We supply motion parts under our own name to builders of small machines: routers, labellers, feeders. They want one complete servo axis from us, an AC motor with its drive, made under contract at about 20,000 sets a year. It's a mid-priced product: cost matters, but a set that dies on a customer's line costs us more.

The motor has to give 750 W: 2.39 Nm all day at 3000 rpm, and 7.1 Nm for a few seconds. Pulleys may pull 335 N sideways anywhere on the shaft and push 167.5 N inwards, for 30,000 running hours. The axes are level, so no holding brake. It bolts to machines already drilled for an 80 mm flange: 70 mm pilot, 3 mm high, four M6 screws on a 90 mm circle. Pulleys fit a 19 mm shaft reaching 35 mm from the face, with a 6 mm key and an M6 thread in the end. Keep the body within 140 mm behind the face. It sees dust and splashes, so IP65 except where the shaft comes out. We need at least 100,000 positions a turn.

The drive runs on single-phase 220 V in a cabinet with air up to 40 °C. IP20 is enough. I'd rather not have a fan clogging up. Keep it within 50 mm wide, 180 high and 160 deep with the power plugs in. It hangs on a steel panel, with screws reached from the front. Fitters must be able to set it up at the front, with or without a laptop. It has to take our customers' 50-pin half-pitch control plug and our existing extension cables: six-pin IEEE 1394 for the encoder at the drive, and 4-way power and 9-way signal plugs at 4.2 mm pitch at the motor. The whole set should stay under 3.5 kg.

**Design reasoning**

**What the shaft asks**

At 3000 rpm, 2.39 Nm is 2.39 × 314 = 750 W, so the output can be the rotor shaft itself. A smaller, faster motor with a gear stage would add backlash and wear to a positioning axis, and the speed asked for doesn't need it.

The side load sizes the bearings. The shaft end must be 19 mm and pass through the front bearing, so the next standard bore is 20: a sealed 6204. A 6202 sits behind it, 76.5 mm away centre to centre. With 335 N at the shaft's very end, 48 mm ahead of the front bearing's middle, that bearing carries 335 × 124.5 / 76.5 = 545 N. With the axial load its equivalent is 0.56 × 545 + 1.99 × 167.5 = 639 N. Against a 12.7 kN rating that gives (12,700 / 639)³ = 7,900 million turns, or about 44,000 h.

The front bearing locates the shaft. An inward push goes through a circlip and the bearing to a 2 mm steel retainer on two M3 screws, 84 N each. The bearing stands 0.15 mm proud of its boss but may be 0.12 narrow, so the seat's depth must hold 0.03 for the plate to clamp it. The rear bearing slides in its seat against a wave spring, which takes up heat growth.

The shaft is C45, ground at its end and bearing seats. At the circlip groove, 19 mm across, bending is 335 × 41 / 673 = 20 MPa before the notch is counted; a factor of 5 gives 100, and C45 bears about 250. The key bears 747 N at peak torque on 16 × 2.5 mm, 19 MPa.

**Getting 7.1 Nm into an 80 mm square**

I take twelve slots, ten poles and surface magnets of sintered NdFeB. The core is 40 mm long and 44.6 mm across the magnets. Rated shear is 2.39 / (2π × 0.0223² × 0.040) = 19 kPa, modest for an enclosed motor. Ferrite has about a third of the remanence, so it would need a core near 120 mm long and a body near 200, against the 140 allowed.

Twelve slots and ten poles cog 60 times a turn, every 6°. Two magnet rows offset by 3° cancel most of that. An aramid band 0.15 mm thick holds the magnets and leaves 0.55 mm of running clearance in the 46 mm bore.

Flux alternates at 5 × 3000 / 60 = 250 Hz, so the cores need electrical steel. M400-50A at 0.5 mm takes 80 sheets a stack. A 0.35 mm grade would lose less but need 114 sheets and a closer die. One progressive die blanks each rotor sheet out of a stator sheet's bore, and the varnished sheets are bonded.

Each tooth has 44 turns of 0.75 mm wire, 0.81 over the enamel: 44 × 0.515 = 22.7 mm², 69% of the coil's space. A 2.2 mm lane between coils stays open for the winding needle. Glass-filled nylon end plates and 0.25 mm slot liners keep copper off steel. A ring-shaped board joins four coils in series per phase.

I estimate 4.4 A at rated torque and 14.3 A at peak. The peak's crest is 14.3 × 1.41 = 20 A, which a 30 A module switches with room. Cold copper loss is 3 × 4.4² × 0.78 = 45 W. Hot, I estimate 65 W and a winding rise of 88 K, where class F allows 105.

**A housing with 2.5 mm of wall**

The 75 mm bore leaves 2.5 mm at the flats. A die-cast barrel 84 mm long with 1° of draft would lose 1.5 mm a side to taper, so the frame is an extruded 6063 section, sawn, painted and bored. The front flange and rear bracket are A380 die castings with turned seats and spigots, because ribs, notches and bosses come free in the die at 20,000 a year. Four M4 × 95 screws tie the three together.

The frame is shrunk over the stator at 150 °C. The bore then grows 23e-6 × 75 × 130 = 0.22 mm, which clears the 0.1 mm interference. A spring pin in a notch guides the stack and stops it turning if the fit loosens warm.

The corners are relieved all the way behind the mounting ears, so a straight key reaches the mounting screws. Centred, an M6 cap head clears the relief by about 0.35 mm, but its hole's play takes 0.25 and a knurled head 0.11, so the relief must go deeper.

For position, a magnet in a brass hub on the shaft's tail faces an angle chip across 1 mm. There is no coupling to wear, as an optical encoder of its own would bring. The chip resolves 21 bits and I report 17, 131,072 a turn.

O-rings on both spigots, foam gaskets under the cover and lead outlets, and a lip seal on the shaft keep splashes out. The 6 mm leads pass grommets in PBT outlets, and a crimped ring behind each grommet takes the pull.

**A drive 44 mm thick without a fan**

Without the display, the circuits need about 28,000 mm² of board. Even at the size limits, one side of the drive offers 147 × 180 = 26,500 mm² before walls. So I stack upright boards: power board, driver board 6 mm to its left, control board 11 mm to its right, and a display board across the front. Isolators and a 6.4 mm barrier separate logic from the 310 V link.

One A380 die casting is backbone, heat sink and mounting. An extruded sink would need a second chassis for the bosses, earth screws and hanging lug. The module loses about 21 W. The fins have about 15,000 mm² of side area, which at 7 W/m²K and 50 K sheds only 5 W. Most of the heat must go through the milled back into the steel panel, so the drive depends on that contact.

The two bus capacitors, 25 × 60 mm, lie in an opening below the fins, at least 3.5 mm from the metal. Their life at 3.3 A of ripple must still be worked out. The case and side cover are flame-retardant PC-ABS mouldings that snap on. Slots in floor and roof let air rise past the boards; the fins take theirs in at the drive's open right side and give it off through the roof. The upper screw is reached over a ramp in the roof and the lower one along a rebate, with the driver tilted a few degrees. The lower slot is open, so the drive drops over a preset screw.

The front has six digits, six keys and mini USB, with the required 50-pin and IEEE 1394 sockets below. A chopper sends braking energy to an outside resistor. Films, labels and gaskets are die-cut; the key overlay is embossed warm and then has its windows cut.

**Building it, and opening it again**

The wound stator goes into the hot frame, then the power lead's three phase cores are soldered to the ring board while the frame is open. The flange goes on carrying the bearing and rotor, then the rear bracket, tie screws, hub, encoder board and cover. The earth core and the encoder wires have spare loops, so bracket and cover can come off with the wires attached.

In the drive, the board stack is screwed to the chassis from the left, the control board is added, the case slides on with the display board clipped inside, and the side cover closes it.

**Check**

- Torque and speed: to be tested. At peak torque and 3000 rpm I estimate the link sags to 235 V where the motor needs 215; mains 10% low would undo that, so peak torque needs a speed limit.
- Shaft loads for 30,000 h: met for bearing fatigue, 44,000 h. Grease and lip seal: to be tested.
- Mounting face and shaft: sizes met (70 × 3 mm pilot, 90 mm circle, 19 × 35 mm shaft, 6 mm key, M6), screw-head room missed. The full 19 mm diameter starts 4.5 mm from the face, where the shaft widens to 20 mm and stops a hub; the buyer must say whether any pulley sits closer.
- Body length: met, 123 of 140 mm.
- Positions a turn: met, 131,072 against 100,000; accuracy to be tested.
- Drive size: met, 44 × 161.5 × 143 mm with plugs, within 50 × 180 × 160.
- Screws from the front, front set-up, no fan: met. Connectors: types met, with 4-way and 9-way motor plugs; pin order to come from the buyer.
- Mass: about 3.0 kg estimated; to be weighed.
- IP65 body and IP20 drive: to be tested. The motor's lead plugs have no seals and miss IP65; they must be boxed, or the buyer's cables changed.
- 40 °C air: to be tested. This is the weakest point. I estimate the case roof, which lies on the fins, at 77 °C, and PC-ABS lasts at about 80. The switching frequency and the thermal trip must be set by a heat run.
- Cost: not costed.

Some sharp inside corners in the case and side cover still need radii, and steep shut-offs in the chassis and cover tools need more slope, before the tools are cut. The flyback supply, gate supply and overcurrent trip are hand calculations and need a bench test.

design.py (build123d, millimetres) builds the pieces and their assembly, and ends with product, the parts list, where each made piece names the folder of its shop programs. Its other words: bodies: what moves as one, the first standing still; joins: how the copies of a body hold; joints: a tree, each at 0 in the pose drawn; cables: drawn only; order: each copy with the way it comes from, and how far; show: about six seconds of the product at work; stands: false if it is held, hung or bolted down; mounted: what a wall, door or bench holds; in_place: wound, tied or threaded where it sits; carries: the load of its use; yearly: how many are made in a year; spec: the ratings, loads, sizes and flows of such a product; turn: leaves its place by turning; drives: what moves each axis; tools: tool points with their payload. Part 1 of 3:

FILE: design.py
"""AC servo set: a 750 W, 80 mm servo motor and its single-phase drive."""

import functools
import math

from build123d import *


# ============================================================ MOTOR SIZES
# The motor's pieces share one frame: Z runs from the flange face into the motor, Y is up.
MOTOR_AT, MOTOR_TURN = (96, -3, 40), -2
SQUARE = 80
STOCK = 0.5  # on die-cast faces that are machined
DRAFT_OUT, DRAFT_IN, CAST_R = 1.5, 3, 0.8
BOARD_T = 1.6

# Front flange: IEC 60072 style face, pilot 70 h7, four holes on a 90 circle
FLANGE_T, EAR_T, EAR_R = 8, 6, 5
MOUNT_PCD, MOUNT_D = 90, 6.5
PILOT_D, PILOT_H = 69.99, 3
POCKET_OD, POCKET_ID, POCKET_DEPTH = 60, 38, 2
FACE_RIBS, FACE_RIB_W, FACE_RIB_H = 5, 6, 1
TIE_AT, TIE_L, TIE_SEAT, TIE_HOLE, NOTCH_W = (-22, 35), 95, 4.5, 4.5, 8.4
SEAL_D, SEAL_W, SEAL_END, THROAT_D = 32, 5, 2.5, 30.5  # the throat passes the spread circlip, which needs 28.4
FRONT_BEARING, FRONT_AT = (20, 47, 14), 6  # 6204
FRONT_BOSS_D, FLANGE_FLOOR, FLANGE_ROOM_D, RELIEF_D, RELIEF_H = 55, 3, 67, 41, 1.5
RETAINER_T, RETAINER_ID, RETAINER_PCD, RETAINER_EAR, RETAINER_GRIP = 2, 41.5, 57, 5, 0.15  # the grip outlasts the bearing's width tolerance of 0.12
RETAINER_TURN = 15  # its screws' heads lie between two coils
FRONT_END = FRONT_AT + FRONT_BEARING[2]

# Frame, with the spigots and O-rings of both brackets
FRAME_END = 92
SHOULDER_X, SHOULDER_R, RELIEF_X, RELIEF_R = 25.8, 4.5, 26.8, 5.5
STATOR_OD, FRONT_SEAT_D, EXTRUDED_D = 75, 74, 73
SPIGOT_L, SPIGOT_PLAY = 5, 0.04
CORD, GROOVE_W, GROOVE_DEPTH, GROOVE_AT = 1.5, 2.1, 1.2, 1.4

# Stator: 12 slots
SLOTS, STACK_AT, STACK_L, SHEET_T = 12, 33, 40, 0.5
STACK_END, SHEETS = STACK_AT + STACK_L, round(STACK_L / SHEET_T)
STATOR_BORE, STATOR_FIT = 46, 0.1  # a frame 60 K warm loses 0.05 of the fit
PIN_D, PIN_L, PIN_AT, PIN_NOTCH, PIN_PLAY = 3, 4, 71, 1, 0.5  # the pin under the power outlet guides the stack into the hot frame, and keeps it from turning
TOOTH_W, TOOTH_FROM, SLOT_FLOOR, SLOT_MOUTH, SLOT_R = 5.4, 24.5, 34.3, 2.4, 0.6
LINER_T, LINER_SETBACK = 0.25, 0.1  # one film lines each slot from end to end, and runs on through both insulators
SPIDER_T, SPIDER_OD, SPIDER_WALL, SPIDER_H, LIP_H, LIP_W = 2.5, 72.8, 1.8, 8, 7, 8
# 44 turns of 0.75 wire, 0.81 over the enamel, fill 69% of a coil's 33 mm2; the lane between two coils passes the winding needle
COIL_FROM, COIL_KNEE, COIL_TO, END_BUILD, NEEDLE_LANE = 25, 33.1, 34, 4.3, 2.2
WIRE_D, TAIL_AT = 0.75, (31, 4.6)
RING_AT, RING_OD, RING_ID = STACK_END + SPIDER_H, 72.6, 47
PEG_D, PEG_PCD, PEG_H, PEGS = 1.5, 71, 2.5, 3

# Rotor: 10 poles in two rows, 3 degrees apart; its sheets fall out of the stator's bores
POLES, ROWS, STAGGER = 10, 2, 3
CORE_OD, CORE_BORE, RIB_W, RIB_H, CORE_HOLE_D, CORE_HOLE_PCD = 38.6, 22, 1, 0.6, 3.5, 30.5
MAGNET_T, MAGNET_EDGE, MAGNET_GAP, BAND_T = 3, 1.1, 0.55, 0.15

# Shaft: end 19 h6 x 35, key DIN 6885 A 6 x 6 x 22, end thread M6
SHAFT_D, SHAFT_OUT, END_THREAD = 18.994, 35, 15
SHAFT_STEP = 1.5  # the step up to the seal's land stands proud of the pilot, and stops a hub clear of it
KEY_W, KEY_L, KEY_AT, KEYWAY_DEPTH, KEY_FIT = 6, 22, -20, 3.5, 0.03  # keyway P9
SEAT_FIT, CORE_FIT, KNURL_DEPTH = 0.008, 0.04, 0.15  # k5 under the bearings; the core's seat has a straight knurl
COLLAR_D, NECK_D, CLIP_D, CLIP_T = 26, 19.5, 19, 1.2  # circlip DIN 471
TAIL_D, TAIL_END, TAIL_FLAT = 7.98, 105.5, 0.5
CAP_ROOT_D, CAP_TIP_D, CAP_WALL, CAP_COLLAR_D, CAP_GAP, CAP_RIDGE_W, CAP_RIDGE_H = 21.8, 21, 1, 30, 0.4, 8.6, 13.6

# Rear bracket, encoder and cover; bracket and cover carry the frame's corner relief on, for a straight key to the mounting screws
REAR_BEARING, REAR_AT = (15, 35, 11), 84  # 6202
BRACKET_END, BRACKET_FLOOR, BRACKET_ROOM_D, REAR_BOSS_D, REAR_HOLE_D = 100, 96.5, 68, 42, 18
REAR_END, SPRING_GAP, SPRING_OD, SPRING_ID, SPRING_T = REAR_AT + REAR_BEARING[2], 2, 34, 28, 0.4
EARTH_AT, EARTH_TOP, EARTH_BOSS_D, LUG_TURN = (-13, 24.5), 91, 7.2, 208  # the boss is spot-faced after painting: the lug lies on bare metal
HUB_D, HUB_BORE, HUB_AT, HUB_END, SET_SCREW_AT = 15, 8, 100.5, 109, 103
SET_SCREW_L = 4
TARGET_D, TARGET_T = 6, 2.5
ENCODER_AT, ENCODER_D, POST_PCD, POST_D, POST_TURN = 111.2, 46, 37, 6, 30
GASKET_T, GASKET_GAP = 1.5, 1  # foam, squeezed by a third; a collar round each screw sets the gap
COVER_COLLAR_D, OUTLET_COLLAR_D = 6, 5
COVER_AT = BRACKET_END + GASKET_GAP
COVER_END, COVER_D, COVER_WALL, COVER_FLANGE, COVER_SCREW = 123, 68, 2.2, 3, (21.5, 34.5)
PAD_W, PAD_TOP, PAD_WALL = 35, 38.5, 4.5

# Lead outlets
LEAD_D, GROMMET_D, GROMMET_RIM, OUTLET_WALL = 6, 8, 9.6, 2
OUTLET_AT, OUTLET_W, OUTLET_L, OUTLET_H, OUTLET_TOP_W, OUTLET_SIDE_H, OUTLET_NECK, OUTLET_EAR_H = 66, 34, 26, 12, 24, 6, 16, 4.4
OUTLET_SCREW, OUTLET_LEAD_H = (11.5, 9), 5.1
CORES_HOLE, CORES_HOLE_AT = 11, 82
DOME_D, DOME_H, DOME_AT, DOME_SCREW, DOME_FOOT, LEAD_HOLE = 14.5, 9, 113.5, 10.5, (32, 16, 3), 10  # the hole and its bush pass the encoder's plug
BUSH_WALL, BUSH_RIM, CORES_BUSH_L, LEAD_BUSH_L = 0.7, 0.8, 2.5, 5.5  # rubber bushes keep the wires off the metal's edges
ANCHOR_D, ANCHOR_L = 9, 3  # a ring crimped on each sheath, behind its grommet, takes the pull
SEALING_WASHER, SPRING_WASHER, EARTH_WASHER = (3.1, 5.7, 1), (3.2, 7, 0.6), (4.3, 9, 1)  # bore, outside, thickness
LABEL_T = 0.1
WARNING_SIZE, WARNING_AT = 12, (15.5, 14.5)
RATING_SIZE, RATING_AT = (46, 15), (3.5, 52)
HOOD_AT, LEAD_SLEEVE_D, LEAD_SLEEVE_OUT, HOOD_GRIP_L = (4, 60.5, 99), 6.8, 17, 9

# ============================================================ DRIVE SIZES
# The drive's pieces stand in the product's frame: X across, Y from the front to the back, Z up.
FRONT_W, BODY_W, DEPTH, HEIGHT, REAR_HEIGHT = 40, 44, 130, 160, 161.5
WALL, RIM_WALL, SIDE_WALL, CASE_DRAFT = 2, 2.4, 1.6, 0.6
STEP_Y, SEAM_Y, SEAM_X, SINK_Y, BACK_Y, SEAM_GAP = 18, 20, 14, 68, 126.3, 0.2
CREST_Y, CREST_W, RIDGE_AT, RIDGE_SIZE = 42, 5, (27, 24.5), (7, 1.6, 0.6)
RAMP_W, RAMP = 11, [(40, HEIGHT), (70, 155), (112, 150)]
VENT_SIZE, VENT_PITCH, VENT_AT = (11, 2.8), (16.5, 6.25), (34.5, 155.4)
VENT_ROWS, REAR_VENT_AT = [range(0, 15), range(1, 10), range(1, 5), range(1, 5)], (118, 146.3)
# The raised rear roof is ribbed from the ramp to the crest; its spine lies over the chassis' plate, between two nicks in the step's face.
SPINE_X, NICK, ROOF_Y, ROOF_SLOT, ROOF_PITCH, ROOF_SLOTS = (27.5, 31), (0.8, 0.6), 73, 2.2, 4, 13
ROOF_FIELDS = [(RAMP_W + WALL + 0.5, SPINE_X[0]), (SPINE_X[1], BODY_W - CREST_W)]
GRILLE_Y, GRILLE_SLOT, GRILLE_PITCH, GRILLE_COUNT = 75, 2.4, 5, 10
FLOOR_GRILLE_X, BAY_GRILLE_X, FLOOR_SEAM_X = (4, 18), (36, 41), 22
GRIP_SIZE, GRIP_AT, GRIP_DEPTH = (11, 10), [(16.5, 43), (16.5, 114)], 0.5
HOOK_Z, HOOK_L, HOOK_H, HOOK_Y = (22, 128), 12, 0.8, 128.3  # hold the case forward
TONGUE_X, TONGUE_NOTCH, TONGUE_NOTCH_R = 17.5, (8, 4.5), 2.1  # tongues of roof and floor lie in the chassis' back wall, and hold the case sideways
CATCH_Y, CATCH_L, CATCH_H, CATCH_W = 32, 8, 0.7, 4
LOW_CATCH_X, LOW_CATCH_Y = 26.5, (CATCH_Y, 105)
REBATE_X, REBATE_Z, FINGER_Y = 34.5, 10, 5.2  # the way for the driver to the lower hanging screw; a finger at its front end holds the case's corner
BAY_Z, BAY_EAVE = 70, 60.5  # the side cover shuts the bus capacitors in, under the fins

# Front, top to bottom, as (x, z)
PANEL_AT, PANEL_SIZE, PANEL_DEPTH, OVERLAY_T, FILM_T = (20, 142.2), (38.2, 33.8), 0.45, 0.3, 0.38
DIGITS_AT, DIGITS_SIZE, DIGITS = (20.3, 153.2), (34, 8), 6
KEY_SIZE, KEY_RISE, KEY_HOLE = (8.4, 6), 0.5, (7.2, 4.8)  # a key stands 0.15 off its switch and clicks at 0.4; the thin film yields to a switch that stands high
KEYS = [(x, z) for z in (144.7, 136.8, 128.9) for x in (7.6, 16.9)]
LAMP_AT, LAMP_SIZE = (23.8, 128.9), 3
USB_AT, USB_SIZE = (31, 133), (3.9, 7.7)  # mini USB B
CN2_AT, CN2_SIZE = (20.8, 119.2), (12.4, 7.2)  # IEEE 1394, six pins
CN1_AT, CN1_SIZE, CN1_PITCH = (21.3, 86.3), (9.1, 52.4), 1.27  # MDR, 50 pins
CN1_FIXING, CN1_FIXING_D = 46.5, 2.8  # between the MDR socket's jack screws, and between its holes in the board
CN1_RECESS, CN1_Y = (13.5, 58, 31, 113.1), 1.3
CN2_RECESS = [(9.7, 116.5), (12.5, 113.6), (26.5, 113.6), (28.5, 116.4), (31, 116.4), (31, 122), (28.5, 122), (26.5, 124.4), (12.5, 124.4), (9.7, 121.9)]
MOTOR_PORT, SUPPLY_PORT = (3, 7.5, 45), (4, 5, 20.7)  # poles, pitch, height of the middle
HEADER_H, HEADER_L, PLUG_X, PLUG_W, PLUG_OUT = 11.5, 13, 20.8, 14.3, 13
EARTH_X, EARTH_Z, EARTH_Y, EARTH_SCREWS = 9.2, (0.6, 9), (0.5, 7), (14.5, 25.5)
SIDE_LABEL, SIDE_LABEL_AT = (53, 94), (95, 78.5)
PLUG_LABEL, PLUG_LABEL_Z = (13.6, 10.4), 25.4

# Heat sink chassis, as (y, z)
BASE_X, PARTING_X, SINK_DRAFT, BACK_EDGE = 28.4, 31, 1, 2.2
FIN_T, FIN_DRAFT = 2.6, 1.5
RAIL_Z, RAIL_FROM = (2.3, 12), 18.5
FIN_FOOT, FIN_TOP, FIN_TOP_FROM = BAY_Z + 2, REAR_HEIGHT - RIM_WALL, SINK_Y + 3.5  # plate and fins bear the roof; the first fin passes under its step
FINS = [(69.5, FIN_FOOT, HEIGHT - RAIL_Z[0]), *[(y, FIN_FOOT, FIN_TOP) for y in (78, 86.5, 103.5, 111.5, 119.5)], (95, 82, 122), (95, 135, FIN_TOP)]  # y, from, to
RIB_X, RIB_TOP, EARTH_FOOT_Y = 19.5, 5.8, 12  # a foot and a rib along the lower rail bear the earth screws' torque
LUG_Z, HANG_D, HANG_HOLE, HANG_SLOT = 150.2, 5, (5, 156), (39, 5)  # (x, z); the slot is open below, and drops over its screw
BOSS_D, BOSSES = 7, [(23, 151.8), (119.5, 142.5), (119.5, 8.2), (80, 8.2), (23, 8.2)]
SHEET_BOX = (69, BAY_Z + 1, 125.3, 147.5)

# Boards and their large parts, as (y, z)
POWER_X, BOARD_GAP = 14.4, 11
POWER_TOP = POWER_X + BOARD_T
CONTROL_X = POWER_TOP + BOARD_GAP
DISPLAY_Y, DISPLAY_BOX = 7.1, (2.3, 125.6, 37.6, 157.4)
DISPLAY_BACK = DISPLAY_Y + BOARD_T
# The case carries the display board, so that only its own front lies between keys and switches: two stop ribs, a ledge at the left and a clip below.
STOP_Z, STOP_T, CLIP_FROM, CLIP_TO, CLIP_BARB, LEDGE_Z, LEDGE_GRIP, SWING_ROOM = (132.85, 148.1), 1.5, 14, 24, 0.8, (130, 154), 0.8, 0.5
DISPLAY_SOCKET_Y, DISPLAY_SOCKET_L = 11, 6.3
POWER_OUTLINE = [(10, 3.5), (124, 3.5), (124, 156.5), (11.5, 156.5), (11.5, 125), (16, 125, 1), (16, 113.5, 1), (3.5, 113.5), (3.5, 9.8), (10, 9.8, 1)]
CONTROL_OUTLINE = [(3.5, 58.5), (51.5, 58.5), (51.5, 73, 1), (66, 73), (66, 126), (47, 126, 1), (47, 147), (DISPLAY_SOCKET_Y, 147), (DISPLAY_SOCKET_Y, 124, 1), (3.5, 124)]
SPACERS = [(20, 73), (47, 76), (24, 128), (42, 120)]
MODULE_AT, MODULE_SIZE, MODULE_PITCH, MODULE_ACCESS = (95, 102), (33.8, 48, 12), 53, 9
CAPACITOR_Y, CAPACITOR_Z, CAPACITOR_D, CAPACITOR_L = 118, (28, 54), 25, 60  # they lie on the board, 3.5 or more from the chassis, with their lugs to the rear
LUG_PITCH, LUG_REACH = 10, 3
RELAY_AT, RELAY_SIZE = (49, 25.5), (10.5, 24, 25)
TRANSFORMER_AT, TRANSFORMER_SIZE = (60, 139), (22, 21, 10.5)
LINK_AT, LINK_PINS, LINK_PITCH = (48, 94.75), 9, 2.54
LINK_NETS = ["+5V", "+5V", "GND", "GND", "UH", "UL", "VH", "VL", "WH", "WL", "BUS_TX", "BUS_RX", "IU", "IV", "IW", "TRIP", "+3V3", "GND"]
BARRIER_Y, BARRIER_Z, BARRIER = 60, 58, 6.4  # the logic lies ahead of and above these lines
# The driver board is soldered behind the power board, on five stackers and the link's long pins; its converter reaches through a window.
DRIVER_GAP, PIN_HOLE, STACKER_PINS = 6, 1, 5
DRIVER_TOP = POWER_X - DRIVER_GAP
DRIVER_OUTLINE = [(36, 51), (89, 51), (89, 82, 1), (118, 82), (118, 122), (89, 122, 1), (89, 139), (36, 139)]
PHASES, PHASE_Y, PHASE_Z, LOW_SIDE_Y = "UVW", 69.5, (103, 88, 73), 114.5
STACKERS = [*[((PHASE_Y, z + LINK_PITCH / 2), [p + "_GH", p, p, p + "_OUT", p + "_OUT"]) for p, z in zip(PHASES, PHASE_Z)],
            ((LOW_SIDE_Y, 108), ["U_GL", "V_GL", "W_GL", "BRAKE_G", "DC-"]), ((LOW_SIDE_Y, 89.5), ["SHUNT", "DC-", "HEAT", "BUS", "RELAY"])]
CONVERTER_AT, CONVERTER_SIZE, CONVERTER_PLAY = (BARRIER_Y, 116), (22, 7.5, 12.5), 0.9
DISPLAY_PLUG_AT, DISPLAY_PINS, DISPLAY_PITCH = (CONTROL_X - 1, 138.5), 8, 2
DISPLAY_NETS = ["+3V3", "GND", "SDA", "SCL", "VBUS", "USB_DM", "USB_DP", "LAMP"]
ENCODER_PLUG_AT, ENCODER_PLUG = (0, 15), (8.3, 7.2, 4.3)  # JST GH, side entry, mated


# ============================================================ HELPERS
def polar(radius, degrees):
    return radius * math.cos(math.radians(degrees)), radius * math.sin(math.radians(degrees))


def turned(point, degrees):
    c, s = polar(1, degrees)
    return point[0] * c - point[1] * s, point[0] * s + point[1] * c, *point[2:]


def slope(degrees):
    return math.tan(math.radians(degrees))


def corner_arc(before, corner, after):
    """Start, middle and end of the arc that rounds a corner (x, y, radius); a sharp corner gives itself."""
    at = Vector(corner[:2])
    if len(corner) < 3 or not corner[2]:
        return [at]
    back, on = (Vector(before[:2]) - at).normalized(), (Vector(after[:2]) - at).normalized()
    half, radius = math.radians(back.get_angle(on) / 2), corner[2]
    reach = radius / math.tan(half)
    return [at + back * reach, at + (back + on).normalized() * (radius / math.sin(half) - radius), at + on * reach]


def outline(corners):
    """A sketch through corners (x, y) or (x, y, radius)."""
    arcs = [corner_arc(corners[k - 1], c, corners[(k + 1) % len(corners)]) for k, c in enumerate(corners)]
    with BuildSketch() as shape:
        with BuildLine():
            for arc, following in zip(arcs, arcs[1:] + arcs[:1]):
                if len(arc) == 3:
                    ThreePointArc(*arc)
                Line(arc[-1], following[0])
        make_face()
    return shape.sketch


def inset(corners, by):
    """Corners that run anticlockwise, with every edge moved inward."""
    moved = []
    for k, corner in enumerate(corners):
        at = Vector(corner[:2])
        a, b = (at - Vector(corners[k - 1][:2])).normalized(), (Vector(corners[(k + 1) % len(corners)][:2]) - at).normalized()
        shift = Vector(-a.Y - b.Y, a.X + b.X) * (by / (1 + a.dot(b)))
        radius = corner[2] - math.copysign(1, a.cross(b).Z) * by if len(corner) > 2 and corner[2] else 0
        moved.append((at.X + shift.X, at.Y + shift.Y, radius))
    return moved


def box_corners(x0, y0, x1, y1, radius=0):
    return [(x0, y0, radius), (x1, y0, radius), (x1, y1, radius), (x0, y1, radius)]


def centred(at, size, radius=0):
    return box_corners(at[0] - size[0] / 2, at[1] - size[1] / 2, at[0] + size[0] / 2, at[1] + size[1] / 2, radius)


def half_section(points):
    """The sketch, given as (radius, z), that is revolved about Z."""
    return Plane.XZ * outline(points)


def ring(inside, outside, z0, z1):
    return half_section(box_corners(inside / 2, z0, outside / 2, z1))


def level(z):
    return Plane.XY.offset(z)


def side(x):
    """A plane parallel to the drive's side wall, with axes (y, z)."""
    return Plane.YZ.offset(x)


def front(y):
    """A plane parallel to the drive's front, with axes (x, z); it faces the viewer."""
    return Plane.XZ.offset(-y)


def on_side(x, at=(0, 0), way=1):
    """A place in the drive, on a plane parallel to its side wall; Z points along X the given way."""
    return Plane((x, *at), (0, way, 0), (way, 0, 0)).location


def facing(points):
    """(y, z) on the drive, as a plane sees them whose Z points to the left."""
    return [(-p[0], *p[1:]) for p in points]


def edges_at(piece, z):
    return piece.edges().filter_by(lambda edge: all(abs((edge @ t).Z - z) < 1e-4 for t in (0, 0.5, 1)))


def flat(sketch, thickness, draft=0):
    with BuildPart() as piece:
        extrude(sketch, thickness, taper=draft)
    return piece.part


TIES = [turned(TIE_AT, 90 * k) for k in range(4)]
MOUNTS = [polar(MOUNT_PCD / 2, 45 + 90 * k) for k in range(4)]
RETAINER_SCREWS = [polar(RETAINER_PCD / 2, a) for a in (RETAINER_TURN, RETAINER_TURN + 180)]
COVER_SCREWS = [turned(COVER_SCREW, 90 * k) for k in range(4)]
POSTS = [polar(POST_PCD / 2, POST_TURN + 120 * k) for k in range(3)]
SLOT_ANGLE = 360 / SLOTS
PEG_SPOTS = [polar(PEG_PCD / 2, 360 / PEGS * k + SLOT_ANGLE / 2) for k in range(PEGS)]
TAILS = [(TAIL_AT[0], -TAIL_AT[1]), TAIL_AT]
TAP_DEPTH, DRILL_DEPTH = 7.5, 9  # blind M3 and M2.5 holes
FRAME_CORNERS = [turned(c, 90 * k) for k in range(4) for c in ((SQUARE / 2, SHOULDER_X, SHOULDER_R), (RELIEF_X, RELIEF_X, RELIEF_R), (SHOULDER_X, SQUARE / 2, SHOULDER_R))]


def tapped(d, pitch, top, way, thread=TAP_DEPTH, depth=DRILL_DEPTH):
    """Half section of a blind tapped hole that starts at z = top and runs the given way."""
    core = (d - pitch) / 2
    return half_section([(r, top + way * z) for r, z in ((0, 0), (d / 2, 0), (d / 2, thread), (core, thread), (core, depth), (0, depth + core / slope(70)))])


def spigot(seat_d, root, way):
    """(radius, z) along a bracket's spigot, from its root to its end, with the O-ring's groove and a lead-in."""
    r = (seat_d - SPIGOT_PLAY) / 2
    floor, end = seat_d / 2 - GROOVE_DEPTH, GROOVE_AT + GROOVE_W
    return [(x, root + way * z) for x, z in ((r, 0), (r, GROOVE_AT), (floor, GROOVE_AT), (floor, end), (r, end), (r, SPIGOT_L - 0.5), (r - 0.5, SPIGOT_L))]


# ============================================================ MOTOR HOUSING
SEAL_BORE = [(SEAL_D / 2 + 0.5, -PILOT_H), (SEAL_D / 2, -PILOT_H + 0.5), (SEAL_D / 2, SEAL_END), (THROAT_D / 2, SEAL_END), (THROAT_D / 2, FRONT_AT - RELIEF_H)]
FRONT_BOSS_END = FRONT_END - RETAINER_GRIP
FRONT_BORE = [(FRONT_BEARING[1] / 2 + 0.5, FRONT_BOSS_END), (FRONT_BEARING[1] / 2, FRONT_BOSS_END - 0.5), (FRONT_BEARING[1] / 2, FRONT_AT), (RELIEF_D / 2, FRONT_AT), (RELIEF_D / 2, FRONT_AT - RELIEF_H), (THROAT_D / 2, FRONT_AT - RELIEF_H)]
PILOT_EDGE = [(PILOT_D / 2 - 0.4, -PILOT_H), (PILOT_D / 2, -PILOT_H + 0.4), (PILOT_D / 2, 0)]
SWEEP = 60  # radius that clears the corners


@functools.cache
def flange_casting():
    spigot_end = FLANGE_T + SPIGOT_L + STOCK
    with BuildPart() as flange:
        with BuildSketch(level(EAR_T)):
            RectangleRounded(SQUARE, SQUARE, EAR_R)
        extrude(amount=-EAR_T - STOCK, taper=1)
        extrude(level(EAR_T) * outline(FRAME_CORNERS), FLANGE_T - EAR_T + STOCK, taper=DRAFT_OUT)
        with BuildSketch(level(-STOCK)):
            Circle(PILOT_D / 2 + STOCK + 0.1)
        extrude(amount=STOCK - PILOT_H, taper=DRAFT_OUT)
        with BuildSketch(level(FLANGE_T)):
            Circle(FRONT_SEAT_D / 2 + STOCK)
        extrude(amount=SPIGOT_L + STOCK, taper=DRAFT_OUT)
        # room for the end turns, the bearing boss and its ribs
        with BuildSketch(level(spigot_end)):
            Circle(FLANGE_ROOM_D / 2)
        extrude(amount=FLANGE_FLOOR - spigot_end, taper=DRAFT_IN, mode=Mode.SUBTRACT)
        with BuildSketch(level(FLANGE_FLOOR)):
            Circle(FRONT_BOSS_D / 2)
        extrude(amount=FRONT_BOSS_END + STOCK - FLANGE_FLOOR, taper=DRAFT_OUT)
        fillet(edges_at(flange, FLANGE_FLOOR), CAST_R)
        with BuildSketch(level(FLANGE_FLOOR)):
            with PolarLocations(RETAINER_PCD / 2 + 0.5, 2, RETAINER_TURN):
                RectangleRounded(10, 8, 3)
        extrude(amount=FRONT_BOSS_END + STOCK - FLANGE_FLOOR, taper=DRAFT_OUT)
        with BuildSketch(level(FLANGE_FLOOR)):
            with PolarLocations((FRONT_BOSS_D + FLANGE_ROOM_D) / 4, 6, RETAINER_TURN):
                Rectangle(9, 3)
        extrude(amount=FLANGE_T + 2 - FLANGE_FLOOR, taper=DRAFT_IN)
        # ribbed recess in the pilot
        lean = POCKET_DEPTH * slope(8)
        floor = POCKET_DEPTH - PILOT_H
        revolve(half_section([(POCKET_ID / 2, -PILOT_H), (POCKET_OD / 2, -PILOT_H), (POCKET_OD / 2 - lean, floor, 0.6), (POCKET_ID / 2 + lean, floor, 0.6)]), Axis.Z, mode=Mode.SUBTRACT)
        with BuildSketch(level(floor)):
            with PolarLocations((POCKET_OD + POCKET_ID) / 4, FACE_RIBS, 90):
                Rectangle((POCKET_OD - POCKET_ID) / 2 + 2, FACE_RIB_W)
        extrude(amount=-FACE_RIB_H, taper=8)
        # notches for the tie screws, cored holes
        for k in range(4):
            with BuildSketch(level(-STOCK).rotated((0, 0, 90 * k))):
                with Locations((TIE_AT[0], TIE_AT[1] + 5)):
                    SlotCenterToCenter(10, NOTCH_W, rotation=90)
            extrude(amount=TIE_SEAT + STOCK, taper=DRAFT_IN, mode=Mode.SUBTRACT)
        with BuildSketch(level(EAR_T)):
            with Locations(*MOUNTS):
                Circle(MOUNT_D / 2 - 0.3)
        extrude(amount=-EAR_T - STOCK, taper=DRAFT_IN, mode=Mode.SUBTRACT)
        seat, throat, step = FRONT_BEARING[1] / 2 - 0.3, THROAT_D / 2 - STOCK, FRONT_AT - RELIEF_H + STOCK
        revolve(half_section([(0, -PILOT_H), (throat + 0.3, -PILOT_H), (throat - 0.1, step), (RELIEF_D / 2 - STOCK, step), (RELIEF_D / 2 - 0.3, FRONT_AT + STOCK),
                              (seat - 0.6, FRONT_AT + STOCK), (seat, FRONT_BOSS_END + STOCK), (0, FRONT_BOSS_END + STOCK)]), Axis.Z, mode=Mode.SUBTRACT)
    return flange.part


def make_front_flange():
    nose = spigot(FRONT_SEAT_D, FLANGE_T, 1)
    with BuildPart() as flange:
        add(flange_casting())
        revolve(half_section([*PILOT_EDGE, (SWEEP, 0), (SWEEP, -PILOT_H)]), Axis.Z, mode=Mode.SUBTRACT)
        revolve(half_section([(0, -PILOT_H), *SEAL_BORE[:-1], *FRONT_BORE[::-1], (0, FRONT_BOSS_END)]), Axis.Z, mode=Mode.SUBTRACT)
        inner = FLANGE_ROOM_D / 2 - 0.1
        revolve(half_section([(SWEEP, FLANGE_T), *nose, (inner, nose[-1][1]), (inner, FRONT_BOSS_END), (0, FRONT_BOSS_END), (0, FRONT_END + 1), (SWEEP, FRONT_END + 1)]), Axis.Z, mode=Mode.SUBTRACT)
        with Locations(*MOUNTS):
            Hole(MOUNT_D / 2)
        with Locations(*TIES):
            Hole(TIE_HOLE / 2)
        for x, y in RETAINER_SCREWS:
            revolve(Pos(x, y) * tapped(3, 0.5, FRONT_BOSS_END, -1), Axis((x, y, 0), (0, 0, 1)), mode=Mode.SUBTRACT)
    return flange.part


FRAME_BORE = [(STATOR_OD / 2 + 0.4, FRAME_END), (STATOR_OD / 2, FRAME_END - 1), (STATOR_OD / 2, STACK_AT), (FRONT_SEAT_D / 2, STACK_AT), (FRONT_SEAT_D / 2, FLANGE_T + 1), (FRONT_SEAT_D / 2 + 0.4, FLANGE_T)]
OUTLET_SCREWS = [(s * OUTLET_SCREW[0], OUTLET_AT + OUTLET_SCREW[1]) for s in (-1, 1)]


def make_frame():
    with BuildPart() as frame:
        with BuildSketch(level(FLANGE_T)):
            add(outline(FRAME_CORNERS))
            with Locations(*TIES):
                Circle(TIE_HOLE / 2, mode=Mode.SUBTRACT)
        extrude(amount=FRAME_END - FLANGE_T)
        revolve(half_section([(0, FRAME_END), *FRAME_BORE, (0, FLANGE_T)]), Axis.Z, mode=Mode.SUBTRACT)
        with BuildSketch(front(SQUARE / 2)):
            with Locations((0, CORES_HOLE_AT)):
                Circle(CORES_HOLE / 2)
            with Locations(*OUTLET_SCREWS):
                Circle(1.5)
            with Locations((0, PIN_AT)):
                Circle(PIN_D / 2)
        extrude(amount=SQUARE / 4, mode=Mode.SUBTRACT)
    return frame.part


REAR_BOSS_AT = REAR_AT - 0.5
SPRING_SEAT = REAR_END + SPRING_GAP
REAR_PLAY = 0.02  # the rear bearing slides in its seat
REAR_BORE = [(REAR_BEARING[1] / 2 + 0.5, REAR_BOSS_AT), ((REAR_BEARING[1] + REAR_PLAY) / 2, REAR_BOSS_AT + 0.5), ((REAR_BEARING[1] + REAR_PLAY) / 2, SPRING_SEAT), (REAR_HOLE_D / 2, SPRING_SEAT), (REAR_HOLE_D / 2, BRACKET_END)]
GASKET_ID = COVER_D - 2 * COVER_WALL


@functools.cache
def bracket_casting():
    face, back, nose = FRAME_END - STOCK, BRACKET_END + STOCK, FRAME_END - SPIGOT_L - STOCK
    with BuildPart() as bracket:
        extrude(level(face) * outline(FRAME_CORNERS), back - face, taper=DRAFT_OUT)
        with BuildSketch(level(face)):
            Circle(STATOR_OD / 2 + STOCK)
        extrude(amount=-SPIGOT_L, taper=DRAFT_OUT)
        with BuildSketch(level(nose)):
            Circle(BRACKET_ROOM_D / 2)
        extrude(amount=BRACKET_FLOOR - nose, taper=DRAFT_IN, mode=Mode.SUBTRACT)
        with BuildSketch(level(BRACKET_FLOOR)):
            Circle(REAR_BOSS_D / 2)
        extrude(amount=REAR_BOSS_AT - STOCK - BRACKET_FLOOR, taper=DRAFT_OUT)
        fillet(edges_at(bracket, BRACKET_FLOOR), CAST_R)
        with BuildSketch(level(BRACKET_FLOOR)):
            with PolarLocations((REAR_BOSS_D + BRACKET_ROOM_D) / 4, 6, 30):
                Rectangle(15, 3)
        extrude(amount=FRAME_END - BRACKET_FLOOR, taper=DRAFT_IN)
        with BuildSketch(level(BRACKET_FLOOR)):
            with Locations(EARTH_AT):
                Circle(EARTH_BOSS_D / 2)
        extrude(amount=EARTH_TOP - STOCK - BRACKET_FLOOR, taper=DRAFT_IN)
        # the encoder's room is cast to size; only the gasket's land is turned
        with BuildSketch(level(back)):
            Circle(GASKET_ID / 2 - 2)
        extrude(amount=-STOCK, taper=10, mode=Mode.SUBTRACT)
        with BuildSketch(level(BRACKET_END)):
            with Locations(*POSTS):
                Circle(POST_D / 2 + 0.3)
        extrude(amount=ENCODER_AT + STOCK - BRACKET_END, taper=2)
        fillet(edges_at(bracket, BRACKET_END).filter_by(lambda edge: edge.length < 4 * POST_D), CAST_R)
        seat, throat = REAR_BEARING[1] / 2 - 0.3, REAR_HOLE_D / 2 - STOCK
        revolve(half_section([(0, REAR_BOSS_AT - STOCK), (seat, REAR_BOSS_AT - STOCK), (seat - 0.6, SPRING_SEAT - STOCK), (throat + 0.2, SPRING_SEAT - STOCK), (throat - 0.1, BRACKET_END), (0, BRACKET_END)]), Axis.Z, mode=Mode.SUBTRACT)
    return bracket.part


def make_rear_bracket():
    nose = spigot(STATOR_OD, FRAME_END, -1)
    with BuildPart() as bracket:
        add(bracket_casting())
        inner = BRACKET_ROOM_D / 2 - 1
        revolve(half_section([(SWEEP, FRAME_END), *nose, (inner, nose[-1][1]), (inner, REAR_BOSS_AT), *REAR_BORE, (0, BRACKET_END), (0, REAR_BOSS_AT - 1), (SWEEP, REAR_BOSS_AT - 1)]), Axis.Z, mode=Mode.SUBTRACT)
        revolve(ring(GASKET_ID - 8, 2 * SWEEP, BRACKET_END, BRACKET_END + 1), Axis.Z, mode=Mode.SUBTRACT)
        revolve(ring(0, 2 * SWEEP, ENCODER_AT, ENCODER_AT + 1), Axis.Z, mode=Mode.SUBTRACT)
        with Locations(*TIES):
            Hole(2)
        with Locations(*COVER_SCREWS):
            Hole(1.5)
        for x, y in POSTS:
            revolve(Pos(x, y) * tapped(2.5, 0.45, ENCODER_AT, -1), Axis((x, y, 0), (0, 0, 1)), mode=Mode.SUBTRACT)
        extrude(level(EARTH_TOP) * Pos(*EARTH_AT) * disc(EARTH_BOSS_D), -1, mode=Mode.SUBTRACT)
        with Locations(EARTH_AT):
            Hole(1.5)
    return bracket.part


def collars(screws, diameter, z=0):
    """Stops that pass through a gasket, so that its screws clamp solid material."""
    with BuildSketch(level(z)) as stops:
        with Locations(*screws):
            Circle(diameter / 2)
    return stops.sketch


def keyhole(diameter, width, top):
    """The cover's outline: a circle with a flat-topped pad."""
    with BuildSketch() as shape:
        Circle(diameter / 2)
        add(outline(box_corners(-width / 2, 0, width / 2, top, 2)))
        fillet([v for v in shape.vertices() if abs(math.hypot(v.X, v.Y) - diameter / 2) < 0.01 and v.Y > 1], 2)
    return shape.sketch


COVER_ROOM = (GASKET_ID, PAD_W - 2 * COVER_WALL, PAD_TOP - PAD_WALL)
DOME_SCREWS = [(s * DOME_SCREW, DOME_AT) for s in (-1, 1)]


@functools.cache
def cover_casting():
    rim = COVER_AT + COVER_FLANGE
    with BuildPart() as cover:
        extrude(level(COVER_AT) * outline(FRAME_CORNERS), COVER_FLANGE, taper=DRAFT_IN)
        extrude(level(rim) * keyhole(COVER_D, PAD_W, PAD_TOP + 0.8), COVER_END - rim, taper=DRAFT_OUT)
        extrude(level(COVER_AT) * keyhole(*COVER_ROOM), COVER_END - COVER_WALL - COVER_AT, taper=2.2, mode=Mode.SUBTRACT)
        fillet(edges_at(cover, COVER_END - COVER_WALL), CAST_R)
        fillet(edges_at(cover, COVER_END), 1.2)
        extrude(collars(COVER_SCREWS, COVER_COLLAR_D, COVER_AT), -GASKET_GAP, taper=5)
    return cover.part


def make_encoder_cover():
    with BuildPart() as cover:
        add(cover_casting())
        extrude(front(PAD_TOP) * outline(box_corners(-PAD_W, COVER_AT + COVER_FLANGE + 0.5, PAD_W, COVER_END + 1)), -2, mode=Mode.SUBTRACT)
        with BuildSketch(front(PAD_TOP)):
            with Locations((0, DOME_AT)):
                Circle(LEAD_HOLE / 2)
            with Locations(*DOME_SCREWS):
                Circle(1.5)
        extrude(amount=PAD_WALL + 3, mode=Mode.SUBTRACT)
        with Locations(*COVER_SCREWS):
            Hole(1.7)
    return cover.part


def retainer_sketch():
    with BuildSketch() as plate:
        Circle(FRONT_BOSS_D / 2 - 0.5)
        SlotCenterToCenter(RETAINER_PCD, 2 * RETAINER_EAR)
        fillet([v for v in plate.vertices() if abs(v.X) < RETAINER_PCD / 2 - 0.5 and abs(v.Y) > 1], 1.5)
        Circle(RETAINER_ID / 2, mode=Mode.SUBTRACT)
        with PolarLocations(RETAINER_PCD / 2, 2):
            Circle(1.7, mode=Mode.SUBTRACT)
    return plate.sketch


def make_bearing_retainer():
    with BuildPart() as retainer:
        extrude(retainer_sketch(), RETAINER_T)
    return retainer.part


# ============================================================ STATOR
def slot_corners():
    """A slot along X, from inside the bore round to inside the bore."""
    half = SLOT_ANGLE / 2
    floor_u = (SLOT_FLOOR - TOOTH_W / 2 * polar(1, half)[1]) / polar(1, half)[0]
    tip, floor = (turned((u, TOOTH_W / 2), -half) for u in (TOOTH_FROM, floor_u))
    flank = [(STATOR_BORE / 2 - 2, -SLOT_MOUTH / 2, 0), (tip[0], -SLOT_MOUTH / 2, 0), (*tip, SLOT_R), (*floor, SLOT_R)]
    return flank + [(x, -y, r) for x, y, r in flank[::-1]]


def toothed(diameter):
    """The stator's pattern: teeth lie along X and at every slot angle from it."""
    with BuildSketch() as sheet:
        Circle(diameter / 2)
        Circle(STATOR_BORE / 2, mode=Mode.SUBTRACT)
        with PolarLocations(0, SLOTS, SLOT_ANGLE / 2):
            add(outline(slot_corners()), mode=Mode.SUBTRACT)
    return sheet.sketch


PIN_SLOT = box_corners(-PIN_D / 2 - PIN_PLAY, STATOR_OD / 2 - PIN_NOTCH, PIN_D / 2 + PIN_PLAY, STATOR_OD / 2 + 0.6, 0.25)


def make_stator_lamination():
    with BuildPart() as lamination:
        extrude(toothed(STATOR_OD + STATOR_FIT), SHEET_T)
        extrude(outline(PIN_SLOT), SHEET_T, mode=Mode.SUBTRACT)
    return lamination.part


BOBBIN_L = STACK_L + 2 * SPIDER_T
LINER_CORNERS = slot_corners()[2:6]


def make_slot_liner():
    """Folded film for the slot along X; its lips cover the backs of the teeth's tips."""
    mouth = SLOT_MOUTH / 2 + LINER_SETBACK
    with BuildPart() as liner:
        with BuildSketch():
            add(outline(LINER_CORNERS))
            add(outline(inset(LINER_CORNERS, LINER_T)), mode=Mode.SUBTRACT)
            add(outline(box_corners(0, -mouth, COIL_KNEE, mouth)), mode=Mode.SUBTRACT)
        extrude(amount=BOBBIN_L)
    return liner.part


def make_insulator():
    """End plate of the stack: it sits on the ends of the slot liners, and its wall and lips hold the end turns."""
    with BuildPart() as insulator:
        extrude(toothed(SPIDER_OD), SPIDER_T)
        inside, outside, lean = SPIDER_OD / 2 - SPIDER_WALL, SPIDER_OD / 2, (SPIDER_H - SPIDER_T) * slope(1)
        revolve(half_section([(inside, SPIDER_T), (outside, SPIDER_T), (outside - lean, SPIDER_H), (inside + lean, SPIDER_H)]), Axis.Z)
        with BuildSketch(level(SPIDER_T)):
            with PolarLocations(STATOR_BORE / 2 + 0.8, SLOTS):
                Rectangle(1.2, LIP_W)
        extrude(amount=LIP_H - SPIDER_T, taper=1)
        # the slots run on past lips and wall, so that neither overhangs them
        with BuildSketch(level(SPIDER_T)):
            with PolarLocations(0, SLOTS, SLOT_ANGLE / 2):
                add(outline(slot_corners()))
        extrude(amount=SPIDER_H - SPIDER_T, taper=-1, mode=Mode.SUBTRACT)
        with BuildSketch(level(SPIDER_H)):
            with Locations(*PEG_SPOTS):
                Circle(PEG_D / 2)
        extrude(amount=PEG_H)
    return insulator.part


def make_coil():
    """44 turns on the tooth along X, drawn as their envelope, with both tails; the middle of the stack is z = 0."""
    eye, (c, s) = (TOOTH_W + 2 * LINER_T, BOBBIN_L), polar(1, SLOT_ANGLE / 2)
    with BuildPart() as coil:
        for u in (COIL_FROM, COIL_KNEE, COIL_TO):
            beside_lane, over_floor = (u * s - NEEDLE_LANE / 2) / c, (SLOT_FLOOR - LINER_T - u * c) / s
            half_width = min(beside_lane, over_floor)
            end = min(half_width - eye[0] / 2, END_BUILD)
            with BuildSketch(Plane.YZ.offset(u)):
                RectangleRounded(2 * half_width, eye[1] + 2 * end, end)
        loft(ruled=True)
        with BuildSketch(Plane.YZ.offset(COIL_FROM)):
            Rectangle(*eye)
        extrude(amount=COIL_TO - COIL_FROM, mode=Mode.SUBTRACT)
        with BuildSketch(level(BOBBIN_L / 2 + 1)):
            with Locations(*TAILS):
                Circle(WIRE_D / 2)
        extrude(amount=SPIDER_H - SPIDER_T + BOARD_T)
    return coil.part


TAIL_SPOTS = [turned(tail, SLOT_ANGLE * k) for k in range(SLOTS) for tail in TAILS]
TAIL_HOLE, LEAD_PAD_HOLE = 1, 1.3
PHASE_PADS = [polar(TAIL_AT[0], tooth * SLOT_ANGLE) for tooth in (1, 3, 5)]


def make_star_board():
    with BuildPart() as board:
        with BuildSketch():
            Circle(RING_OD / 2)
            Circle(RING_ID / 2, mode=Mode.SUBTRACT)
            with Locations(*TAIL_SPOTS):
                Circle(TAIL_HOLE / 2, mode=Mode.SUBTRACT)
            with PolarLocations(PEG_PCD / 2 + 1, PEGS, SLOT_ANGLE / 2):
                SlotCenterToCenter(2, PEG_D + 0.2, mode=Mode.SUBTRACT)
        extrude(amount=BOARD_T)
    return board.part


# ============================================================ ROTOR
FRONT_SEAT, REAR_SEAT, CORE_SEAT = FRONT_BEARING[0] + SEAT_FIT, REAR_BEARING[0] + SEAT_FIT, CORE_BORE + CORE_FIT
CLIP_AT = FRONT_AT - CLIP_T - 0.1
SHAFT_FRONT = [(SHAFT_D / 2 - 0.8, -SHAFT_OUT), (SHAFT_D / 2, -SHAFT_OUT + 0.8), (SHAFT_D / 2, -PILOT_H - SHAFT_STEP), (FRONT_SEAT / 2, -PILOT_H),
               (FRONT_SEAT / 2, FRONT_END), (COLLAR_D / 2 - 0.5, FRONT_END), (COLLAR_D / 2, FRONT_END + 0.5), (COLLAR_D / 2, STACK_AT)]
SHAFT_REAR = [(TAIL_D / 2 - 0.5, TAIL_END), (TAIL_D / 2, TAIL_END - 0.5), (TAIL_D / 2, REAR_END + 1), (REAR_SEAT / 2 - 0.5, REAR_END + 1), (REAR_SEAT / 2, REAR_END),
              (REAR_SEAT / 2, REAR_AT), (NECK_D / 2, REAR_AT), (NECK_D / 2, STACK_END + 2), (CORE_SEAT / 2 - 0.5, STACK_END + 2), (CORE_SEAT / 2, STACK_END + 0.5), (CORE_SEAT / 2, STACK_AT), (COLLAR_D / 2, STACK_AT)]
KEY_FLOOR = SHAFT_D / 2 - KEYWAY_DEPTH
END_DRILL = END_THREAD + 3


def make_shaft():
    with BuildPart() as shaft:
        revolve(half_section([(0, -SHAFT_OUT), *SHAFT_FRONT, *SHAFT_REAR[-2::-1], (0, TAIL_END)]), Axis.Z)
        revolve(ring(CLIP_D, COLLAR_D, CLIP_AT, FRONT_AT), Axis.Z, mode=Mode.SUBTRACT)
        revolve(tapped(6, 1, -SHAFT_OUT, 1, END_THREAD, END_DRILL), Axis.Z, mode=Mode.SUBTRACT)
        with BuildSketch(front(KEY_FLOOR)):
            with Locations((0, KEY_AT)):
                SlotOverall(KEY_L, KEY_W - KEY_FIT, rotation=90)
        extrude(amount=-KEY_W, mode=Mode.SUBTRACT)
        extrude(front(TAIL_D / 2 - TAIL_FLAT) * outline(box_corners(-TAIL_D, HUB_AT, TAIL_D, TAIL_END)), -1, mode=Mode.SUBTRACT)
    return shaft.part


def make_key():
    with BuildPart() as key:
        with BuildSketch(Plane.XZ):
            SlotOverall(KEY_L, KEY_W, rotation=90)
        extrude(amount=-KEY_W)
        chamfer(key.edges().group_by(Axis.Y)[0] + key.edges().group_by(Axis.Y)[-1], 0.3)
    return key.part


def rotor_sketch():
    with BuildSketch() as sheet:
        Circle(CORE_OD / 2)
        with PolarLocations(CORE_OD / 2, POLES, 180 / POLES):
            RectangleRounded(2 * RIB_H, RIB_W, 0.25)
        Circle(CORE_BORE / 2, mode=Mode.SUBTRACT)
        with PolarLocations(CORE_HOLE_PCD / 2, POLES):
            Circle(CORE_HOLE_D / 2, mode=Mode.SUBTRACT)
    return sheet.sketch


def make_rotor_lamination():
    with BuildPart() as lamination:
        extrude(rotor_sketch(), SHEET_T)
    return lamination.part


def make_magnet():
    """A loaf-shaped pole along X: thin edges make its field nearly a sine."""
    r = CORE_OD / 2
    foot = turned((math.sqrt(r * r - MAGNET_GAP**2), -MAGNET_GAP), 180 / POLES)
    edge = tuple(a + b for a, b in zip(foot, polar(MAGNET_EDGE, 180 / POLES)))
    with BuildPart() as magnet:
        with BuildSketch():
            with BuildLine():
                ThreePointArc((foot[0], -foot[1]), (r, 0), foot)
                Line(foot, edge)
                ThreePointArc(edge, (r + MAGNET_T, 0), (edge[0], -edge[1]))
                Line((edge[0], -edge[1]), (foot[0], -foot[1]))
            make_face()
        extrude(amount=STACK_L / ROWS)
    return magnet.part

def make_rotor_band():
    with BuildPart() as band:
        revolve(ring(CORE_OD + 2 * MAGNET_T, CORE_OD + 2 * (MAGNET_T + BAND_T), 0, STACK_L), Axis.Z)
    return band.part


def make_encoder_hub():
    r, seat = HUB_D / 2, TARGET_D / 2 + 0.025
    with BuildPart() as hub:
        revolve(half_section([(0, TAIL_END), (HUB_BORE / 2, TAIL_END), (HUB_BORE / 2, HUB_AT + 0.3), (HUB_BORE / 2 + 0.3, HUB_AT), (r - 0.3, HUB_AT), (r, HUB_AT + 0.3),
                              (r, HUB_END - 0.3), (r - 0.3, HUB_END), (seat, HUB_END), (seat, HUB_END - TARGET_T), (0, HUB_END - TARGET_T)]), Axis.Z)
        with BuildSketch(front(0)):
            with Locations((0, SET_SCREW_AT)):
                Circle(1.5)
        extrude(amount=-r, mode=Mode.SUBTRACT)
    return hub.part


CAP_MOUTH, CAP_GRIP_L, CAP_FIT = -PILOT_H - CAP_GAP, 3, 0.4


def make_shaft_cap():
    tip, bore = -SHAFT_OUT - CAP_WALL, (SHAFT_D - CAP_FIT) / 2
    with BuildPart() as cap:
        revolve(half_section([(0, CAP_MOUTH), (CAP_COLLAR_D / 2, CAP_MOUTH), (CAP_COLLAR_D / 2 - 0.1, CAP_MOUTH - CAP_WALL, 0.3), (CAP_ROOT_D / 2, CAP_MOUTH - CAP_WALL, 0.5), (CAP_TIP_D / 2, tip, 1), (0, tip)]), Axis.Z)
        ridge = outline(box_corners(-CAP_RIDGE_W / 2, 0, CAP_RIDGE_W / 2, CAP_RIDGE_H, 0.8))
        extrude(level(CAP_MOUTH) * ridge, -SHAFT_OUT + 1 - CAP_MOUTH, taper=0.6)
        revolve(half_section([(0, CAP_MOUTH), (CAP_ROOT_D / 2 - CAP_WALL, CAP_MOUTH), (bore, -SHAFT_OUT + CAP_GRIP_L + 0.8), (bore, -SHAFT_OUT + 0.8), (bore - 0.3, -SHAFT_OUT), (0, -SHAFT_OUT)]), Axis.Z, mode=Mode.SUBTRACT)
        groove = outline(box_corners(CAP_WALL - CAP_RIDGE_W / 2, 0, CAP_RIDGE_W / 2 - CAP_WALL, CAP_RIDGE_H - CAP_WALL, 0.4))
        extrude(level(CAP_MOUTH) * groove, -SHAFT_OUT + 1 + CAP_WALL - CAP_MOUTH, taper=0.6, mode=Mode.SUBTRACT)
    return cap.part


def make_encoder_board():
    with BuildPart() as board:
        with BuildSketch():
            Circle(ENCODER_D / 2)
            with Locations(*POSTS):
                Circle(1.35, mode=Mode.SUBTRACT)
        extrude(amount=BOARD_T)
    return board.part


# ============================================================ OUTLETS, GASKETS, LABELS
# The outlets stand on z = 0; the power lead leaves toward +Y.
OUTLET_EARS = [(s * OUTLET_SCREW[0], -OUTLET_SCREW[1]) for s in (-1, 1)]
OUTLET_PLAN = box_corners(-OUTLET_W / 2, -OUTLET_L, OUTLET_W / 2, 0, 2)
NOTCH_END = -OUTLET_SCREW[1] - 4
DOME_EARS = [(s * DOME_SCREW, 0) for s in (-1, 1)]
DOME_PLAN = centred((0, 0), DOME_FOOT[:2], 4)


def gable(wall):
    """The power outlet's section, across its lead."""
    half = [(OUTLET_W, -1), (OUTLET_W, OUTLET_SIDE_H - wall), (OUTLET_W / 2 - wall, OUTLET_SIDE_H - wall / 2), (OUTLET_TOP_W / 2 - wall / 2, OUTLET_H - wall, 1.5)]
    return front(1) * outline(half + [(-c[0], *c[1:]) for c in half[::-1]])


def outlet_room():
    neck, wide, back, step = OUTLET_NECK / 2 - OUTLET_WALL, OUTLET_W / 2 - OUTLET_WALL, OUTLET_WALL - OUTLET_L, NOTCH_END - OUTLET_WALL
    half = [(wide, back, 1), (wide, step, 1), (neck, step, 2), (neck, -OUTLET_WALL, 0.6)]
    with BuildPart() as room:
        extrude(outline(half + [(-x, y, r) for x, y, r in half[::-1]]), OUTLET_H, taper=1)
        extrude(gable(OUTLET_WALL), OUTLET_L + 2, mode=Mode.INTERSECT)
    return room.part


def make_power_outlet():
    with BuildPart() as outlet:
        extrude(outline(OUTLET_PLAN), OUTLET_H, taper=1.5)
        extrude(gable(0), OUTLET_L + 2, mode=Mode.INTERSECT)
        for s in (-1, 1):
            notch = outline(box_corners(s * OUTLET_NECK / 2, NOTCH_END, s * OUTLET_W, 5, 2))
            extrude(level(OUTLET_H) * notch, OUTLET_EAR_H - OUTLET_H, taper=1, mode=Mode.SUBTRACT)
        add(outlet_room(), mode=Mode.SUBTRACT)
        with BuildSketch(front(1)):
            with Locations((0, OUTLET_LEAD_H)):
                Circle(GROMMET_D / 2)
        extrude(amount=OUTLET_WALL + 2, mode=Mode.SUBTRACT)
        extrude(collars(OUTLET_EARS, OUTLET_COLLAR_D), -GASKET_GAP, taper=2)
        with BuildSketch(level(-GASKET_GAP)):
            with Locations(*OUTLET_EARS):
                Circle(1.65)
        extrude(amount=OUTLET_EAR_H + GASKET_GAP, taper=0.5, mode=Mode.SUBTRACT)
    return outlet.part


def make_encoder_outlet():
    with BuildPart() as outlet:
        extrude(outline(DOME_PLAN), DOME_FOOT[2], taper=2)
        extrude(collars(DOME_EARS, OUTLET_COLLAR_D), -GASKET_GAP, taper=2)
        room = DOME_D / 2 - OUTLET_WALL
        revolve(half_section([(0, 0), (DOME_D / 2, 0), (DOME_D / 2 - 0.3, DOME_H, 1.5), (0, DOME_H)]), Axis.Z)
        revolve(half_section([(0, 0), (room, 0), (room - 0.2, DOME_H - OUTLET_WALL), (GROMMET_D / 2, DOME_H - OUTLET_WALL), (GROMMET_D / 2, DOME_H), (0, DOME_H)]), Axis.Z, mode=Mode.SUBTRACT)
        with Locations(*DOME_EARS):
            Hole(1.6)
    return outlet.part


def disc(diameter):
    with BuildSketch() as shape:
        Circle(diameter / 2)
    return shape.sketch


def power_gasket_sketch():
    with BuildSketch() as gasket:
        add(outline(OUTLET_PLAN))
        with Locations((0, OUTLET_AT - CORES_HOLE_AT)):
            Circle(CORES_HOLE / 2 + BUSH_RIM + 0.3, mode=Mode.SUBTRACT)
        add(outline(box_corners(-2.5, OUTLET_AT - CORES_HOLE_AT, 2.5, OUTLET_AT - PIN_AT + 2, 1.5)), mode=Mode.SUBTRACT)
        add(collars(OUTLET_EARS, OUTLET_COLLAR_D), mode=Mode.SUBTRACT)
    return gasket.sketch


def encoder_gasket_sketch():
    with BuildSketch() as gasket:
        add(outline(DOME_PLAN))
        Circle(LEAD_HOLE / 2 + BUSH_RIM + 0.2, mode=Mode.SUBTRACT)
        add(collars(DOME_EARS, OUTLET_COLLAR_D), mode=Mode.SUBTRACT)
    return gasket.sketch


def cover_gasket_sketch():
    with BuildSketch() as gasket:
        add(outline(inset(FRAME_CORNERS, 0.5)))
        add(keyhole(*COVER_ROOM), mode=Mode.SUBTRACT)
        add(collars(COVER_SCREWS, COVER_COLLAR_D), mode=Mode.SUBTRACT)
    return gasket.sketch


def make_power_gasket():
    return flat(power_gasket_sketch(), GASKET_T)


def make_encoder_gasket():
    return flat(encoder_gasket_sketch(), GASKET_T)


def make_cover_gasket():
    return flat(cover_gasket_sketch(), GASKET_T)


def label_sketch(size):
    return outline(centred((0, 0), size, 1))


def make_warning_label():
    return flat(label_sketch((WARNING_SIZE, WARNING_SIZE)), LABEL_T)


def make_rating_label():
    return flat(label_sketch(RATING_SIZE), LABEL_T)


def make_side_label():
    return flat(label_sketch(SIDE_LABEL), LABEL_T)


def make_plug_label():
    return flat(label_sketch(PLUG_LABEL), LABEL_T)


# ============================================================ DRIVE: CHASSIS AND CASE
MODULE_X = POWER_TOP + MODULE_SIZE[2]
MODULE_SCREWS = [(MODULE_AT[0], MODULE_AT[1] + s * MODULE_PITCH / 2) for s in (-1, 1)]
MODULE_PAD = (MODULE_SIZE[0] + 2, MODULE_PITCH + 10.6)
EARTH_AT_Z, EARTH_THREAD, EARTH_DRILL = sum(EARTH_Z) / 2, 8.1, 9.2
SINK_STOCK = 0.9  # on drafted faces that are milled square


def mirrored_z(points):
    """The same (x, z) outline at the top of the drive as at its bottom."""
    return [(x, HEIGHT - z) for x, z in points]
